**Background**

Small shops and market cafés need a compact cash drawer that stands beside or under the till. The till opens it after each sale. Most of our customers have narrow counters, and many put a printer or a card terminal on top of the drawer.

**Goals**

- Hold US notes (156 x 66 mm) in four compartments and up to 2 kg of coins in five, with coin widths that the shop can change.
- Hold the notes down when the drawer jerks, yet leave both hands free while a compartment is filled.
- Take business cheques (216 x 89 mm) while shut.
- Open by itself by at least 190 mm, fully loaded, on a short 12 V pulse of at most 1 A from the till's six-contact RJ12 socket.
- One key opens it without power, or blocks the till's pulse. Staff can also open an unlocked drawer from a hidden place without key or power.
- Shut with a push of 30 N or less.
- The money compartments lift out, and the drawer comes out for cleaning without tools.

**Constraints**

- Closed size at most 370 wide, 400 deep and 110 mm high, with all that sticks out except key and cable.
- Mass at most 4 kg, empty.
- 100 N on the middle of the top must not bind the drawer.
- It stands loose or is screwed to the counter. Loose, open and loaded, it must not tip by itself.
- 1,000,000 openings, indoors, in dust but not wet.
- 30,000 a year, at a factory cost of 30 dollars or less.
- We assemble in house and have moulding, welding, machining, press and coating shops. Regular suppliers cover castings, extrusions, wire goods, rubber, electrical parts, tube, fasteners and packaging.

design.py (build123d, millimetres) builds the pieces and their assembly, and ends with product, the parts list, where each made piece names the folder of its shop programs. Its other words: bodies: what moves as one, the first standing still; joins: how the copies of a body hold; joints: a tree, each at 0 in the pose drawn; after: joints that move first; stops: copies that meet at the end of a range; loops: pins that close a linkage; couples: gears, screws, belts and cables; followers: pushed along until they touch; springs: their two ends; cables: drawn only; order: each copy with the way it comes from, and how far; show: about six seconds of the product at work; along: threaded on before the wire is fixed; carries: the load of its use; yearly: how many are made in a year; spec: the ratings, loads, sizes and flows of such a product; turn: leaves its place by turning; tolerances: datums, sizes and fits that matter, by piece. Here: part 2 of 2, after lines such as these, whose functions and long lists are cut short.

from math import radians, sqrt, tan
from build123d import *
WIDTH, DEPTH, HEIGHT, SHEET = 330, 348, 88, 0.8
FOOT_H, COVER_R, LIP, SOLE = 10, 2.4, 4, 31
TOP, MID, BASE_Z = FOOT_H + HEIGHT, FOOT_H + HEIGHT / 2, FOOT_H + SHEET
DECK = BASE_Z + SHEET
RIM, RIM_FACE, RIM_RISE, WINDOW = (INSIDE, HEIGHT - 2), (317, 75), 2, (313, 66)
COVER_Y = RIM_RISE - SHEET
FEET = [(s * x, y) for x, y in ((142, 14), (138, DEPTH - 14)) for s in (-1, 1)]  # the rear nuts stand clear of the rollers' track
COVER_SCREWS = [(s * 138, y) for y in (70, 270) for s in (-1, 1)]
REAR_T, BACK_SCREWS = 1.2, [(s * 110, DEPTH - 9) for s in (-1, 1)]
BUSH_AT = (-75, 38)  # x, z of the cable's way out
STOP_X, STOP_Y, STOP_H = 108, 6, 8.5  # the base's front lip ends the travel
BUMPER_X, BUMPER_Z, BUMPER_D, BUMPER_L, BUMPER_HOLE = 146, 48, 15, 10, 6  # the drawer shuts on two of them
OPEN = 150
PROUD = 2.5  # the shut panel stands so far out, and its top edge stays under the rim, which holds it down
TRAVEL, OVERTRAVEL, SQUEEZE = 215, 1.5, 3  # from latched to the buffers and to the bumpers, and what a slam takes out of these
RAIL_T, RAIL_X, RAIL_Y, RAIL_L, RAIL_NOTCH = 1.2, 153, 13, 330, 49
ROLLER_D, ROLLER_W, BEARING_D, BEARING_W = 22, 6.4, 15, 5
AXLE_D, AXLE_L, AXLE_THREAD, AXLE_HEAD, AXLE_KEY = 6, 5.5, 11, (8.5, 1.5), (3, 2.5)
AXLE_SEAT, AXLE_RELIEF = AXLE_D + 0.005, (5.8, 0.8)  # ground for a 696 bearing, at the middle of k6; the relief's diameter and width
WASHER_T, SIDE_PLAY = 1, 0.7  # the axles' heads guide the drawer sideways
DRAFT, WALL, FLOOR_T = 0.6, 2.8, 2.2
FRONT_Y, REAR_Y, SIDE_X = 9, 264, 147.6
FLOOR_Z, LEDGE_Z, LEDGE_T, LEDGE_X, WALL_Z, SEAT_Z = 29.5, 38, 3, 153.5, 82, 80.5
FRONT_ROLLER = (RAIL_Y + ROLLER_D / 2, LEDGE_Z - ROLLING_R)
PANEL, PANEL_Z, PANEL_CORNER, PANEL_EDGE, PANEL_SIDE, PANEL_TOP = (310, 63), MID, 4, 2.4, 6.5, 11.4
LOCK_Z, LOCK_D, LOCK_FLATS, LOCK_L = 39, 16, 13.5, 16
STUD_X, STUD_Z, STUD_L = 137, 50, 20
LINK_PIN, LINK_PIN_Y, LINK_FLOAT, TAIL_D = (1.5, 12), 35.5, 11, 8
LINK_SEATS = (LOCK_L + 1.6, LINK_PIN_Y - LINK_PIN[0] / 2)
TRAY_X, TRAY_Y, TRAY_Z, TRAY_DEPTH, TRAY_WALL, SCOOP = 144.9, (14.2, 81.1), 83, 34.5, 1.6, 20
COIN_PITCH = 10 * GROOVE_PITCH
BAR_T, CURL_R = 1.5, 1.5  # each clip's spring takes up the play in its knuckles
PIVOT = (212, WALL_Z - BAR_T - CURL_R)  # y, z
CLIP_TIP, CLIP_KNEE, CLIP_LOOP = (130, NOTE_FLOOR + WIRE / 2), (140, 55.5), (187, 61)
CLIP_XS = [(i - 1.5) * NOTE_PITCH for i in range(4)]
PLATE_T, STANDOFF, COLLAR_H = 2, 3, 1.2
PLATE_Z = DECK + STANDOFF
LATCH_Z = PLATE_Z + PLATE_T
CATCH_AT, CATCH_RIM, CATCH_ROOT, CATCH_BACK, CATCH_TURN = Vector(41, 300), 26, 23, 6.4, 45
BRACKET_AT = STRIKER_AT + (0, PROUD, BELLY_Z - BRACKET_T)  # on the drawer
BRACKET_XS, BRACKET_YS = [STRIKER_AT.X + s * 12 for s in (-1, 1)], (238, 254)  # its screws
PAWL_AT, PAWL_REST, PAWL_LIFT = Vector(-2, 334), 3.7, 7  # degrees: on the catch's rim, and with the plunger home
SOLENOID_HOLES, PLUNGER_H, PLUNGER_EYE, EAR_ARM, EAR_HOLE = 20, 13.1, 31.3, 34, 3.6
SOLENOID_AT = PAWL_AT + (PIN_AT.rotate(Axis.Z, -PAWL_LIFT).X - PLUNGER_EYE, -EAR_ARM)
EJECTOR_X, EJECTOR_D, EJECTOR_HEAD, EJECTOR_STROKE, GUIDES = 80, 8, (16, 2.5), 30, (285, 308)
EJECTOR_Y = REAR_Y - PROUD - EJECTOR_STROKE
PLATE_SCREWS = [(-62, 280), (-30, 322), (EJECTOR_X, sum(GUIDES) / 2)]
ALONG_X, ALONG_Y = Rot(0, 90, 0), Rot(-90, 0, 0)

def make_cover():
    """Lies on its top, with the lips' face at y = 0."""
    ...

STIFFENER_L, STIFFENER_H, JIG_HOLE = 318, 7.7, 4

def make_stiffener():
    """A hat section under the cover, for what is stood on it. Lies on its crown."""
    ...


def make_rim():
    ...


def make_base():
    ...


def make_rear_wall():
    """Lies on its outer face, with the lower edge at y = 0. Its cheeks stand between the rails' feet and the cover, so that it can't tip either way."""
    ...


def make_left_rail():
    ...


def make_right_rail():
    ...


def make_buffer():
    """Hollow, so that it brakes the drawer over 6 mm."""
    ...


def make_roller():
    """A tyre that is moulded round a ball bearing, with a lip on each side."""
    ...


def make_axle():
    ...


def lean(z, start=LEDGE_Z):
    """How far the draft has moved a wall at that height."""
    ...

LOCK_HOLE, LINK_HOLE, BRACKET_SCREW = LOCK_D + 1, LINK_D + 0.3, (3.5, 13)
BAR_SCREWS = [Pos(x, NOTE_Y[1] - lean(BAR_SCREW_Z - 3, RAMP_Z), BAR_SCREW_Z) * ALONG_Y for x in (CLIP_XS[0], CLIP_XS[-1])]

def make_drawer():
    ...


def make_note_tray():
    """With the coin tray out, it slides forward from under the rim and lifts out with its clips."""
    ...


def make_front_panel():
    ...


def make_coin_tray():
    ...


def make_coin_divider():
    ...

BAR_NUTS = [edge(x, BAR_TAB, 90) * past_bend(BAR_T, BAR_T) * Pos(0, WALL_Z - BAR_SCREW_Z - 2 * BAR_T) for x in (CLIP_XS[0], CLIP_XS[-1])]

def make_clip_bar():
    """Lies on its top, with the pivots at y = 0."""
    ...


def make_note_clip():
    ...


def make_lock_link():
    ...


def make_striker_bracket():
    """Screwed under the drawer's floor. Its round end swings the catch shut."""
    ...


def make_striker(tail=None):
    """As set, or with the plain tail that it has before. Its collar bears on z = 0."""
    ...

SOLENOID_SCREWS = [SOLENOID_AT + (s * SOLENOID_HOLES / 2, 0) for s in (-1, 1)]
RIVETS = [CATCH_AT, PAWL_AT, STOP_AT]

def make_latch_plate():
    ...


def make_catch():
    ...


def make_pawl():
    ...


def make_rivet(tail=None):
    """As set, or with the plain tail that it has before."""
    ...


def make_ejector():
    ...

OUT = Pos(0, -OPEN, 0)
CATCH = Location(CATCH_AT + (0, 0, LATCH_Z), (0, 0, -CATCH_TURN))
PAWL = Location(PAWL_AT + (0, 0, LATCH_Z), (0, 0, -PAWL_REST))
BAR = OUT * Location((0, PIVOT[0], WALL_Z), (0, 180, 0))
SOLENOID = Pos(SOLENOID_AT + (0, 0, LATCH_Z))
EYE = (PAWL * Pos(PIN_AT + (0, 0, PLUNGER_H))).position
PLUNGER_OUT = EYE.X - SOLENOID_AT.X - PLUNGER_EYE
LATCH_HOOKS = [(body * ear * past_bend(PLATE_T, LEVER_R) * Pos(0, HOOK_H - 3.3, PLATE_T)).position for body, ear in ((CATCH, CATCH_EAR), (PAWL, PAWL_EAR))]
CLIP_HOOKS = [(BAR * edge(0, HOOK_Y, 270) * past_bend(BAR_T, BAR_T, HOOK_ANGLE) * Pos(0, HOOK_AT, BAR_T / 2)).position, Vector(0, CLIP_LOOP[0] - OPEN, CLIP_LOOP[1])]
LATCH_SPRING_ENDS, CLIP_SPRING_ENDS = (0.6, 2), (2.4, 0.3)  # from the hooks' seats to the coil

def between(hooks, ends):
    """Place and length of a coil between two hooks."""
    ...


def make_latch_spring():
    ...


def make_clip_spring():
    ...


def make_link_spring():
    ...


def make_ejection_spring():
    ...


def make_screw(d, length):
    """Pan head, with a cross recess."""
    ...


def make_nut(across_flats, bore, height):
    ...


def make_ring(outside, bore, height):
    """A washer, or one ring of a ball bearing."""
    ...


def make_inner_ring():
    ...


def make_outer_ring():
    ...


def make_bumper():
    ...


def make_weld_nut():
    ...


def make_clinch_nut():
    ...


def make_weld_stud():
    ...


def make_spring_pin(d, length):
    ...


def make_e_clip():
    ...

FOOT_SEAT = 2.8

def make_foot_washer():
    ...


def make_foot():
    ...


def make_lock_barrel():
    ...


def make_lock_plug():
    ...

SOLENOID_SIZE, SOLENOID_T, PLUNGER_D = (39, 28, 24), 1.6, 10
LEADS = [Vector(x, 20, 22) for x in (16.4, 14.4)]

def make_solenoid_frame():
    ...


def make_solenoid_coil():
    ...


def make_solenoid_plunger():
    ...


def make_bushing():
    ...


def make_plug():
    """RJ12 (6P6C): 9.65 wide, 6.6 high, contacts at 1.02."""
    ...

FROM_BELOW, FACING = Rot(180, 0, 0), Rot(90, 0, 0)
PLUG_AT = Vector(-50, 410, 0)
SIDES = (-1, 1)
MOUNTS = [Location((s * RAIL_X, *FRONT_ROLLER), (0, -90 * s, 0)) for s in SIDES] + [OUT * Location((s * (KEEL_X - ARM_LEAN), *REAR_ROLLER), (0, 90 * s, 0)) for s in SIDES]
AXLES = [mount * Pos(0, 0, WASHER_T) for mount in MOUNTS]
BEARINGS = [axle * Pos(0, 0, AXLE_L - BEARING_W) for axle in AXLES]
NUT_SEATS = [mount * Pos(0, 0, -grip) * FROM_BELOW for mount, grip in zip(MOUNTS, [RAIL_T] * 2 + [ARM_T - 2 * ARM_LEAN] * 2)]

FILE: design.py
NUT_SEATS += [OUT * Location((s * STUD_X, FRONT_Y + WALL - lean(STUD_Z - 6), STUD_Z)) * ALONG_Y for s in SIDES]
LOCK = OUT * Pos(0, 0, LOCK_Z) * FACING

if __name__ == "__main__":
    bumper, buffer, roller, axle, rivet, divider = make_bumper(), make_buffer(), make_roller(), make_axle(), make_rivet(), make_coin_divider()
    clip, clip_spring, stud, foot, foot_washer = make_note_clip(), make_clip_spring(), make_weld_stud(), make_foot(), make_foot_washer()

    nut, washer, weld_nut, clinch_nut = make_nut(7, 4, 5), make_ring(12, 4.3, WASHER_T), make_weld_nut(), make_clinch_nut()
    m3x4, m3x5, m4x5, m4x8, tapping = (make_screw(*size) for size in ((3, 4), (3, 5), (4, 5), (4, 8), BRACKET_SCREW))
    inner_ring, outer_ring = make_inner_ring(), make_outer_ring()
    assembly = Compound(children=[
        Location((0, 0, BASE_Z)) * make_base(),  # Base-1
        Location((0, COVER_Y, TOP), (0, 180, 0)) * make_cover(),  # Cover-1
        Location((0, DEPTH / 2, TOP - SHEET - STIFFENER_H)) * make_stiffener(),  # Stiffener-1
        Location((0, RIM_RISE + SHEET, MID)) * FACING * make_rim(),  # Rim-1
        Location((0, DEPTH, DECK)) * FACING * make_rear_wall(),  # Rear wall-1
        *[Location((s * BUMPER_X, DEPTH - REAR_T, BUMPER_Z)) * FACING * bumper for s in SIDES],  # Bumper
        Location((-RAIL_X, RAIL_Y + RAIL_L / 2, DECK), (0, 0, -90)) * FACING * make_left_rail(),  # Left rail-1
        Location((RAIL_X, RAIL_Y + RAIL_L / 2, DECK), (0, 0, 90)) * FACING * make_right_rail(),  # Right rail-1
        *[Location((s * STOP_X, STOP_Y, BASE_Z + STOP_H)) * buffer for s in SIDES],  # Buffer
        *[place * roller for place in BEARINGS],  # Roller
        *[place * outer_ring for place in BEARINGS],  # Outer ring
        *[place * inner_ring for place in BEARINGS],  # Inner ring
        *[place * axle for place in AXLES],  # Axle
        *[seat * washer for seat in NUT_SEATS + MOUNTS],  # Washer
        *[seat * Pos(0, 0, WASHER_T) * nut for seat in NUT_SEATS],  # Nut
        *[Location((x, y, DECK)) * weld_nut for x, y in FEET + COVER_SCREWS],  # Weld nut
        *[Location((x, y, DECK + REAR_T)) * weld_nut for x, y in BACK_SCREWS],  # Weld nut
        *[Location((x, y, FOOT_H)) * foot for x, y in FEET],  # Foot
        *[Location((x, y, FOOT_H)) * foot_washer for x, y in FEET],  # Foot washer
        *[Location((x, y, FOOT_H - FOOT_SEAT)) * FROM_BELOW * m4x8 for x, y in FEET],  # Foot screw
        *[Location((x, y, FOOT_H)) * FROM_BELOW * m4x5 for x, y in COVER_SCREWS],  # Case screw
        *[Location((x, y, BASE_Z)) * FROM_BELOW * m4x5 for x, y in BACK_SCREWS],  # Case screw
        OUT * make_drawer(),  # Drawer-1
        OUT * Location((0, 0, PANEL_Z)) * FACING * make_front_panel(),  # Front panel-1
        *[OUT * Location((s * STUD_X, SHEET, STUD_Z)) * ALONG_Y * stud for s in SIDES],  # Stud
        LOCK * make_lock_barrel(),  # Lock barrel-1
        LOCK * make_lock_plug(),  # Lock plug-1
        LOCK * Location((0, 0, -SHEET - 2.5)) * make_nut(19, LOCK_D, 2.5),  # Lock nut-1
        OUT * Location((0, 0, LOCK_Z)) * make_lock_link(),  # Lock link-1
        OUT * Location((0, LINK_PIN_Y, LOCK_Z)) * make_spring_pin(*LINK_PIN),  # Link pin-1
        OUT * Location((0, LINK_SEATS[0], LOCK_Z)) * ALONG_Y * make_link_spring(),  # Link spring-1
        OUT * Location(BRACKET_AT) * make_striker_bracket(),  # Striker bracket-1
        OUT * Location(BRACKET_AT) * FROM_BELOW * make_striker(),  # Striker-1
        *[OUT * Location((x, y, BRACKET_AT.Z)) * FROM_BELOW * tapping for x in BRACKET_XS for y in BRACKET_YS],  # Bracket screw
        OUT * make_note_tray(),  # Note tray-1
        OUT * Location((0, 0, TRAY_Z)) * make_coin_tray(),  # Coin tray-1
        *[OUT * Location(((i - 1.5) * COIN_PITCH, 0, TRAY_Z)) * divider for i in range(4)],  # Coin divider
        BAR * make_clip_bar(),  # Clip bar-1
        *[BAR * at * Pos(0, 0, BAR_T) * clinch_nut for at in BAR_NUTS],  # Clinch nut
        *[OUT * at * m3x5 for at in BAR_SCREWS],  # Bar screw
        *[OUT * Location((x, *PIVOT)) * clip for x in CLIP_XS],  # Note clip
        *[Location((x, 0, 0)) * between(CLIP_HOOKS, CLIP_SPRING_ENDS)[0] * clip_spring for x in CLIP_XS],  # Clip spring
        Location((0, 0, PLATE_Z)) * make_latch_plate(),  # Latch plate-1
        *[Location((x, y, PLATE_Z - SHEET)) * FROM_BELOW * m3x4 for x, y in PLATE_SCREWS],  # Latch screw
        CATCH * make_catch(),  # Catch-1
        PAWL * make_pawl(),  # Pawl-1
        *[Location(at + (0, 0, LATCH_Z)) * rivet for at in RIVETS],  # Rivet
        between(LATCH_HOOKS, LATCH_SPRING_ENDS)[0] * make_latch_spring(),  # Latch spring-1
        SOLENOID * make_solenoid_frame(),  # Solenoid frame-1
        SOLENOID * make_solenoid_coil(),  # Solenoid coil-1
        SOLENOID * Location((PLUNGER_OUT, 0, 0)) * make_solenoid_plunger(),  # Solenoid plunger-1
        Location((EYE.X, SOLENOID_AT.Y, EYE.Z)) * ALONG_Y * make_spring_pin(3, 10),  # Plunger pin-1
        *[Location(at + (0, 0, PLATE_Z)) * FROM_BELOW * m3x4 for at in SOLENOID_SCREWS],  # Latch screw
        Location((EJECTOR_X, EJECTOR_Y, LEDGE_Z)) * ALONG_Y * make_ejector(),  # Ejector-1
        Location((EJECTOR_X, EJECTOR_Y + EJECTOR_HEAD[1], LEDGE_Z)) * ALONG_Y * make_ejection_spring(),  # Ejection spring-1
        Location((EJECTOR_X, GUIDES[1], LEDGE_Z)) * ALONG_Y * make_e_clip(),  # Ejector clip-1
        Location((BUSH_AT[0], DEPTH, BUSH_AT[1])) * ALONG_Y * make_bushing(),  # Bushing-1
        Location(PLUG_AT) * make_plug(),  # Plug-1
    ])


def made(name, material, finish, **more):
    return {name: {"folder": name.lower().replace(" ", "_"), "material": material, "finish": finish, **more}}


def copies(name, *numbers):
    return [f"{name}-{n}" for n in numbers]


def put(names, way=(0, 0, 1), travel=60):
    return {"put": names if isinstance(names, list) else [names], "from": way, "travel": travel}


def thread(male, d, pitch, start, end):
    return {"male": male, "d": d, "pitch": pitch, "from": start, "to": end}


def nut_steps(n, way):
    return [put(f"Washer-{n}", way, 15), put(f"Nut-{n}", way, 15)]


def roller_steps(n):
    inward = -SIDES[(n - 1) % 2] if n < 3 else SIDES[(n - 1) % 2]
    way = (inward, 0, 0)
    return [{"group": f"wheel {n}", "steps": [{"put": [f"Outer ring-{n}", f"Inner ring-{n}"]}, put(f"Roller-{n}", way, 15), put(f"Axle-{n}", way, 25), put(f"Washer-{n + 6}", (-inward, 0, 0), 15)]},
            put(f"@wheel {n}", way, 25), *nut_steps(n, (-inward, 0, 0))]


BLACK, PLASTIC = "#2e2e2e paint", "#1c1c1c plastic"
DC01, GALVANISED, HEADING, HARDENING = "steel DC01", "galvanised steel DX51D", "cold-heading steel C10C", "case-hardening steel 16MnCr5"
LOCK_UNIT = "three-position cam lock 16 x 16, 90 degrees each way, slotted tail, 2 keys"
SOLENOID_UNIT = "pull or push solenoid 12 V, 12 W, frame 39 x 28 x 24, stroke 10, without spring"  # a 24 V port takes the same frame's 24 V coil
SOLENOID_PULL = 6.8  # N at the 4.1 mm that are used of its stroke, reckoned from its rated 3 at 10 mm and 30 when home
FOOT_UNIT = "rubber foot 20 x 10, screw hole M4, 9 kg"
RAILS = ["Left rail-1", "Right rail-1"]
FRONT, REAR, BELOW, FOUR = (0, -1, 0), (0, 1, 0), (0, 0, -1), (1, 2, 3, 4)
CLIP_LIFT = 90 + Vector(PIVOT[0] - CLIP_TIP[0], PIVOT[1] - CLIP_TIP[1]).get_angle(Vector(1, 0))
SHUT = PROUD - OPEN
FULL = SHUT + TRAVEL

product = {
    "name": "Cash drawer",
    "yearly": 30000,

    "pieces": {
        **made("Cover", DC01, BLACK), **made("Stiffener", DC01, BLACK), **made("Rim", DC01, BLACK), **made("Rear wall", DC01, BLACK), **made("Front panel", DC01, BLACK),
        **made("Base", GALVANISED, "zinc steel"), **made("Left rail", GALVANISED, "zinc steel"), **made("Right rail", GALVANISED, "zinc steel"),
        **made("Clip bar", GALVANISED, "zinc steel"), **made("Striker bracket", GALVANISED, "zinc steel"),
        **made("Drawer", "ABS", PLASTIC), **made("Note tray", "ABS", PLASTIC), **made("Coin tray", "ABS", PLASTIC), **made("Coin divider", "ABS", PLASTIC),
        **made("Roller", "TPU", "dark grey plastic"), **made("Buffer", "rubber EPDM", "black rubber"),
        **made("Latch plate", DC01, "zinc steel", threads=[thread(False, 3, 0.5, (x, y, 0), (x, y, PLATE_T + COLLAR_H)) for x, y in PLATE_SCREWS]),
        **made("Catch", HARDENING, "zinc steel"), **made("Pawl", HARDENING, "zinc steel"),
        **made("Axle", HEADING, "zinc steel"), **made("Ejector", HEADING, "zinc steel"),
        **made("Rivet", HEADING, "zinc steel", set=True), **made("Striker", HEADING, "zinc steel", set=True),
        **made("Note clip", "spring steel", "nickel", flexible=True), **made("Lock link", "mild steel S235", "zinc steel"),
        **made("Clip spring", "spring steel", "steel"), **made("Latch spring", "spring steel", "steel"),
        **made("Link spring", "spring steel", "steel"), **made("Ejection spring", "spring steel", "steel"),
        "Lock barrel": {"bought": LOCK_UNIT, "material": "zinc die-cast", "finish": "chrome", "grams": 14, "threads": [thread(True, LOCK_D, 1, (0, 0, 0), (0, 0, -LOCK_L))]},
        "Lock plug": {"bought": LOCK_UNIT, "material": "zinc die-cast", "finish": "chrome", "grams": 16},
        "Lock nut": {"bought": LOCK_UNIT, "material": "zinc steel", "finish": "zinc steel", "grams": 2.2, "threads": [thread(False, LOCK_D, 1, (0, 0, 0), (0, 0, 2.5))]},
        "Solenoid frame": {"bought": SOLENOID_UNIT, "material": "zinc steel", "finish": "zinc steel", "grams": 37.6,
                           "threads": [thread(False, 3, 0.5, (s * SOLENOID_HOLES / 2, 0, 0), (s * SOLENOID_HOLES / 2, 0, SOLENOID_T)) for s in SIDES]},
        "Solenoid coil": {"bought": SOLENOID_UNIT, "material": "copper wire", "finish": "black tape", "grams": 57.8},
        "Solenoid plunger": {"bought": SOLENOID_UNIT, "material": "nickel-plated steel", "finish": "steel", "grams": 26.7},
        "Foot": {"bought": FOOT_UNIT, "material": "rubber", "finish": "black rubber", "grams": 2.8},
        "Foot washer": {"bought": FOOT_UNIT, "material": "zinc steel", "finish": "zinc steel", "grams": 0.6},
        "Stud": {"bought": "weld stud M4 x 20, ISO 13918 PT, steel 4.8, copper plated", "material": "mild steel S235", "finish": "copper plated steel", "grams": 1.7,
                 "threads": [thread(True, 4, 0.7, (0, 0, 2), (0, 0, STUD_L))]},
        "Weld nut": {"bought": "square weld nut M4, DIN 928", "material": "mild steel S235", "finish": "steel", "grams": 0.9, "threads": [thread(False, 4, 0.7, (0, 0, 0), (0, 0, 3.5))]},
        "Link pin": {"bought": "spring pin ISO 8752 1.5 x 12", "material": "spring steel", "finish": "oiled spring steel", "grams": 0.1},
        "Plunger pin": {"bought": "spring pin ISO 8752 3 x 10", "material": "spring steel", "finish": "oiled spring steel", "grams": 0.33},
        "Bushing": {"bought": "strain relief bushing, hole 8 x 7.3, flat cord 5 x 2.6", "material": "pa6", "finish": "black plastic", "grams": 0.6},
        "Bumper": {"bought": "push-in rubber bumper 15 x 10, hole 6, panel 1.2, 60 Shore A", "material": "rubber", "finish": "black rubber", "grams": 2.2},
        "Washer": {"bought": "large or penny washer ISO7093 M4, 12 x 1, zinc steel", "material": "zinc steel", "finish": "zinc steel", "grams": 0.8},
        "Inner ring": {"bought": "BEARING 696"}, "Outer ring": {"bought": "BEARING 696"},
        "Plug": {"bought": "RJ12 plug 6P6C on a flat cable, for a register's 12 V, 1 A port, coil on contacts 2 and 4", "material": "PC", "finish": "clear", "grams": 1},
        "Nut": {"bought": "ISO10511 M4"}, "Clinch nut": {"bought": "CLINCH M3"}, "Ejector clip": {"bought": "DIN6799 7"}, "Bracket screw": {"bought": "TAPPING 3.5x13"},
        # these screws are bought with a locking patch on the thread
        "Case screw": {"bought": "ISO7045 M4x5"}, "Foot screw": {"bought": "ISO7045 M4x8"}, "Bar screw": {"bought": "ISO7045 M3x5"}, "Latch screw": {"bought": "ISO7045 M3x4"}},
    "bodies": {
        "case": ["Base-1"],
        "drawer": ["Drawer-1", "Front panel-1", "Lock barrel-1", "Lock nut-1", "Striker bracket-1", "Striker-1", "Note tray-1", "Coin tray-1", "Clip bar-1",
                   *copies("Coin divider", *FOUR), *copies("Stud", 1, 2), *copies("Bar screw", 1, 2), *copies("Clinch nut", 1, 2), *copies("Bracket screw", *FOUR),
                   *copies("Axle", 3, 4), *copies("Inner ring", 3, 4), *copies("Washer", 3, 4, 5, 6, 9, 10), *copies("Nut", 3, 4, 5, 6), *copies("Clip spring", *FOUR)],
        "key": ["Lock plug-1", "Link spring-1"], "link": ["Lock link-1", "Link pin-1"],
        "catch": ["Catch-1"], "pawl": ["Pawl-1"], "plunger": ["Solenoid plunger-1", "Plunger pin-1"], "ejector": ["Ejector-1", "Ejector clip-1", "Ejection spring-1"],
        **{f"roller {n}": [f"Roller-{n}", f"Outer ring-{n}"] for n in FOUR}, **{f"clip {n}": [f"Note clip-{n}"] for n in FOUR}},
    "joins": [
        *[[c, "Base-1", "weld"] for c in RAILS], ["Stiffener-1", "Cover-1", "weld"],  # spot welds
        *[[f"Weld nut-{n}", "Base-1" if n < 9 else "Rear wall-1", "weld"] for n in range(1, 11)],  # projection welds
        ["Rim-1", "Cover-1", "weld"],  # TIG tacks on the inside
        *[[c, "Front panel-1", "weld"] for c in copies("Stud", 1, 2)],  # capacitor discharge
        *[[c, "Latch plate-1", "stake"] for c in copies("Rivet", 1, 2, 3)],
        *[[c, "Base-1", "clamp"] for c in copies("Buffer", 1, 2)],
        ["Striker-1", "Striker bracket-1", "stake"], *[[c, "Rear wall-1", "snap"] for c in copies("Bumper", 1, 2)],
        *[[f"Roller-{n}", f"Outer ring-{n}", "overmould"] for n in FOUR], *[[f"Inner ring-{n}", f"Axle-{n}", "press"] for n in FOUR],
        *[[c, "Clip bar-1", "press"] for c in copies("Clinch nut", 1, 2)], ["Link pin-1", "Lock link-1", "press"],
        ["Plunger pin-1", "Solenoid plunger-1", "press"], ["Bushing-1", "Rear wall-1", "snap"],
        ["Note tray-1", "Drawer-1", "rests"], ["Coin tray-1", "Drawer-1", "rests"], *[[c, "Coin tray-1", "rests"] for c in copies("Coin divider", *FOUR)]],
    "joints": [
        # with its trays out, the drawer tilts nose up over the buffers, and its rear rollers lift out over the front ones
        {"name": "drawer", "type": "slide", "on": "case", "moves": "drawer", "at": (0, FRONT_ROLLER[0], LEDGE_Z), "axis": FRONT, "range": [SHUT - OVERTRAVEL, FULL]},
        {"name": "ejector", "type": "slide", "on": "case", "moves": "ejector", "at": (EJECTOR_X, GUIDES[0], LEDGE_Z), "axis": REAR, "range": [0, EJECTOR_STROKE + OVERTRAVEL]},
        {"name": "catch", "type": "hinge", "on": "case", "moves": "catch", "at": CATCH.position, "axis": (0, 0, 1), "range": [0, CATCH_TURN + 5]},
        {"name": "pawl", "type": "hinge", "on": "case", "moves": "pawl", "at": PAWL.position, "axis": BELOW, "range": [-PAWL_REST, PAWL_LIFT - PAWL_REST], "after": {"drawer": SHUT - OVERTRAVEL}},
        {"name": "plunger", "type": "slide", "on": "case", "moves": "plunger", "at": EYE, "axis": (-1, 0, 0)},
        {"name": "key", "type": "hinge", "on": "drawer", "moves": "key", "at": LOCK.position, "axis": REAR, "range": [-90, 90]},
        {"name": "link", "type": "slide", "on": "key", "moves": "link", "at": (0, LINK_PIN_Y - OPEN, LOCK_Z), "axis": FRONT, "range": [0, LINK_FLOAT]},
        *[{"name": f"roller {n}", "type": "hinge", "on": "case" if n < 3 else "drawer", "moves": f"roller {n}", "at": (BEARINGS[n - 1] * Pos(0, 0, BEARING_W / 2)).position, "axis": (1, 0, 0)} for n in FOUR],
        *[{"name": f"clip {n}", "type": "hinge", "on": "drawer", "moves": f"clip {n}", "at": (CLIP_XS[n - 1], PIVOT[0] - OPEN, PIVOT[1]), "axis": (-1, 0, 0),
           "range": [0, CLIP_LIFT], "after": {"drawer": FULL}} for n in FOUR]],
    "stops": [
        {"joint": "drawer", "at": FULL, "between": ["Drawer-1", "Buffer-1"]}, {"joint": "drawer", "at": SHUT - OVERTRAVEL, "between": ["Drawer-1", "Bumper-1"]},
        {"joint": "link", "at": 0, "between": ["Link pin-1", "Drawer-1"]}, {"joint": "link", "at": LINK_FLOAT, "between": ["Lock link-1", "Lock plug-1"]},
        {"joint": "ejector", "at": 0, "between": ["Ejector clip-1", "Latch plate-1"]}, {"joint": "catch", "at": 0, "between": ["Catch-1", "Rivet-3"]},
        {"joint": "pawl", "at": -PAWL_REST, "between": ["Pawl-1", "Catch-1"]}, {"joint": "pawl", "at": PAWL_LIFT - PAWL_REST, "between": ["Solenoid plunger-1", "Solenoid frame-1"]},
        *[{"joint": f"clip {n}", "at": at, "between": [f"Note clip-{n}", other]} for n in FOUR for at, other in ((0, "Note tray-1"), (CLIP_LIFT, "Clip bar-1"))]],
    "loops": [{"between": ["plunger", "pawl"], "type": "slot", "at": EYE, "axis": (0, 0, 1), "along": REAR}],
    # once the drawer's weight is ahead of the front rollers, the rear ones lift 0.6 and run under the rails' roofs
    "couples": [{"follows": f"roller {n}", "drive": "drawer", "friction": True, "between": [f"Roller-{n}", "Drawer-1" if n < 3 else "Base-1"]} for n in FOUR],
    "followers": [{"joint": "ejector", "between": ["Ejector-1", "Drawer-1"], "toward": -1}, {"joint": "catch", "between": ["Catch-1", "Striker bracket-1", "Pawl-1"], "toward": -1},
                  {"joint": "link", "between": ["Lock link-1", "Pawl-1"], "toward": -1}],
    "springs": [
        {"copy": "Ejection spring-1", "from": ["ejector", (EJECTOR_X, EJECTOR_Y + EJECTOR_HEAD[1], LEDGE_Z)], "to": ["case", (EJECTOR_X, GUIDES[0], LEDGE_Z)]},
        {"copy": "Link spring-1", "from": ["key", (0, LINK_SEATS[0] - OPEN, LOCK_Z)], "to": ["link", (0, LINK_SEATS[1] - OPEN, LOCK_Z)]},
        {"copy": "Latch spring-1", "from": ["catch", LATCH_HOOKS[0]], "to": ["pawl", LATCH_HOOKS[1]]},
        *[{"copy": f"Clip spring-{n}", "from": ["drawer", CLIP_HOOKS[0] + (x, 0)], "to": [f"clip {n}", CLIP_HOOKS[1] + (x, 0)]} for n, x in zip(FOUR, CLIP_XS)]],
    # the two live cores of one flat cable, spliced to the coil's leads; the till limits the pulse and carries the diode
    "cables": [{"d": 2.4, "finish": "black rubber", "through": [
        ["case", SOLENOID.position + lead, REAR], ["case", (-45, 330 + 1.2 * s, BUSH_AT[1]), (-1, 0, 0)], ["case", (BUSH_AT[0] + 1.2 * s, DEPTH - 8, BUSH_AT[1]), REAR],
        ["case", (BUSH_AT[0] + 1.2 * s, DEPTH + 8, BUSH_AT[1]), REAR], ["case", PLUG_AT + (1.2 * s, 0, 3.3), REAR]]} for lead, s in zip(LEADS, (1, -1))],
    "order": [
        {"put": ["Base-1"]}, put(copies("Weld nut", *range(1, 9))), put(RAILS), *roller_steps(1), *roller_steps(2), put(copies("Buffer", 1, 2)),
        {"group": "latch", "steps": [
            {"put": ["Latch plate-1"]}, put("Catch-1"), put("Pawl-1"), put(copies("Rivet", 1, 2, 3)),
            put(["Solenoid frame-1", "Solenoid coil-1", "Solenoid plunger-1"], (-1, 0, 0), 80), put(copies("Latch screw", 4, 5), BELOW, 15), put("Plunger pin-1", REAR, 50),
            put("Latch spring-1"), put("Ejection spring-1"), put("Ejector-1", FRONT, 90), put("Ejector clip-1", (-1, 0, 0), 12)]},
        put("@latch"), put(copies("Latch screw", 1, 2, 3), BELOW, 15),
        {"group": "back", "steps": [{"put": ["Rear wall-1"]}, put(copies("Weld nut", 9, 10), (0, 0, 1), 15), put(copies("Bumper", 1, 2), FRONT, 20)]},
        put("@back", REAR), put(copies("Case screw", 5, 6), BELOW, 15), put("Bushing-1", REAR, 20), put("Plug-1"),  # the plug comes on its cable
        {"group": "striker", "steps": [{"put": ["Striker bracket-1"]}, put("Striker-1", BELOW, 20)]},
        {"group": "front", "steps": [{"put": ["Front panel-1"]}, put(copies("Stud", 1, 2), REAR), put(["Lock barrel-1", "Lock plug-1"], FRONT), put("Lock nut-1", REAR),
                                     put("Link spring-1", REAR, 30)]},
        {"group": "drawer", "steps": [{"put": ["Drawer-1"]}, put("@striker", BELOW, 20), put(copies("Bracket screw", *FOUR), BELOW, 20), *roller_steps(3), *roller_steps(4),
                                      put("Lock link-1", REAR, 310), put("Link pin-1"), put("@front", FRONT), *nut_steps(5, REAR), *nut_steps(6, REAR)]},
        {"put": ["@drawer"], "turn": {"at": AXLES[2].position, "axis": (-1, 0, 0), "angle": 8},  # nose up, as it comes out for cleaning
         "path": [(0, FRONT_ROLLER[0] + ROLLER_D + 2 - AXLES[2].position.Y, 0), (0, 0, 60)]},
        # each clip is squeezed and springs into its knuckles, and each spring is stretched or pressed as it goes in
        {"group": "clips", "steps": [{"put": ["Clip bar-1"]}, put(copies("Clinch nut", 1, 2), FRONT, 10), put(copies("Note clip", *FOUR), FRONT), put(copies("Clip spring", *FOUR))]},
        {"group": "notes", "steps": [{"put": ["Note tray-1"]}, put("@clips"), put(copies("Bar screw", 1, 2), REAR, 15)]},
        put("@notes"),
        {"group": "cover", "steps": [{"put": ["Cover-1"]}, put("Rim-1", REAR, 360), put("Stiffener-1", BELOW, 30)]},
        put("@cover", FRONT, 520), put(copies("Case screw", *FOUR), BELOW, 15),
        *[put([f"Foot-{n}", f"Foot washer-{n}"], BELOW, 15) for n in FOUR], put(copies("Foot screw", *FOUR), BELOW, 20),
        put("Coin tray-1"), put(copies("Coin divider", *FOUR))],
    "show": [
        {"move": {"key": -90}, "seconds": 0.4}, {"move": {"drawer": SHUT - OVERTRAVEL}, "seconds": 1},
        {"move": {"pawl": -PAWL_REST}, "seconds": 0.1}, {"move": {"drawer": SHUT}, "seconds": 0.3},
        {"move": {"key": 30}, "seconds": 0.6}, {"move": {"key": 48, "pawl": 0}, "seconds": 0.2},
        {"move": {"key": 90, "pawl": PAWL_LIFT - PAWL_REST}, "seconds": 0.2},
        {"move": {"drawer": FULL}, "seconds": 0.7}, {"move": {"key": 0, "pawl": 0, "clip 1": CLIP_LIFT, "clip 3": CLIP_LIFT}, "seconds": 1},
        {"move": {"clip 1": 0, "clip 3": 0}, "seconds": 0.8}, {"move": {"drawer": 0}, "seconds": 0.7}],
    "tolerances": {"Axle": {"features": [{"at": (AXLE_SEAT / 2, 0, AXLE_L / 2), "size": "js6", "ra": 0.8}]}},
    "carries": [{"on": ["Coin tray-1"], "newtons": 20}],
    "spec": {"size": [WIDTH, None, None], "grams": 3500, "volts": 12, "watts": 12,
             "work": [{"drive": "drawer", "by": "hand", "out": "ejector", "travel": EJECTOR_STROKE},
                      {"drive": "pawl", "by": "motor", "out": "plunger", "travel": 4.1, "rated": SOLENOID_PULL * EAR_ARM}],  # the plunger drives the pawl
             "loads": [{"on": "Cover-1", "newtons": 100, "way": BELOW, "at": (0, DEPTH / 2, TOP)}]},
}
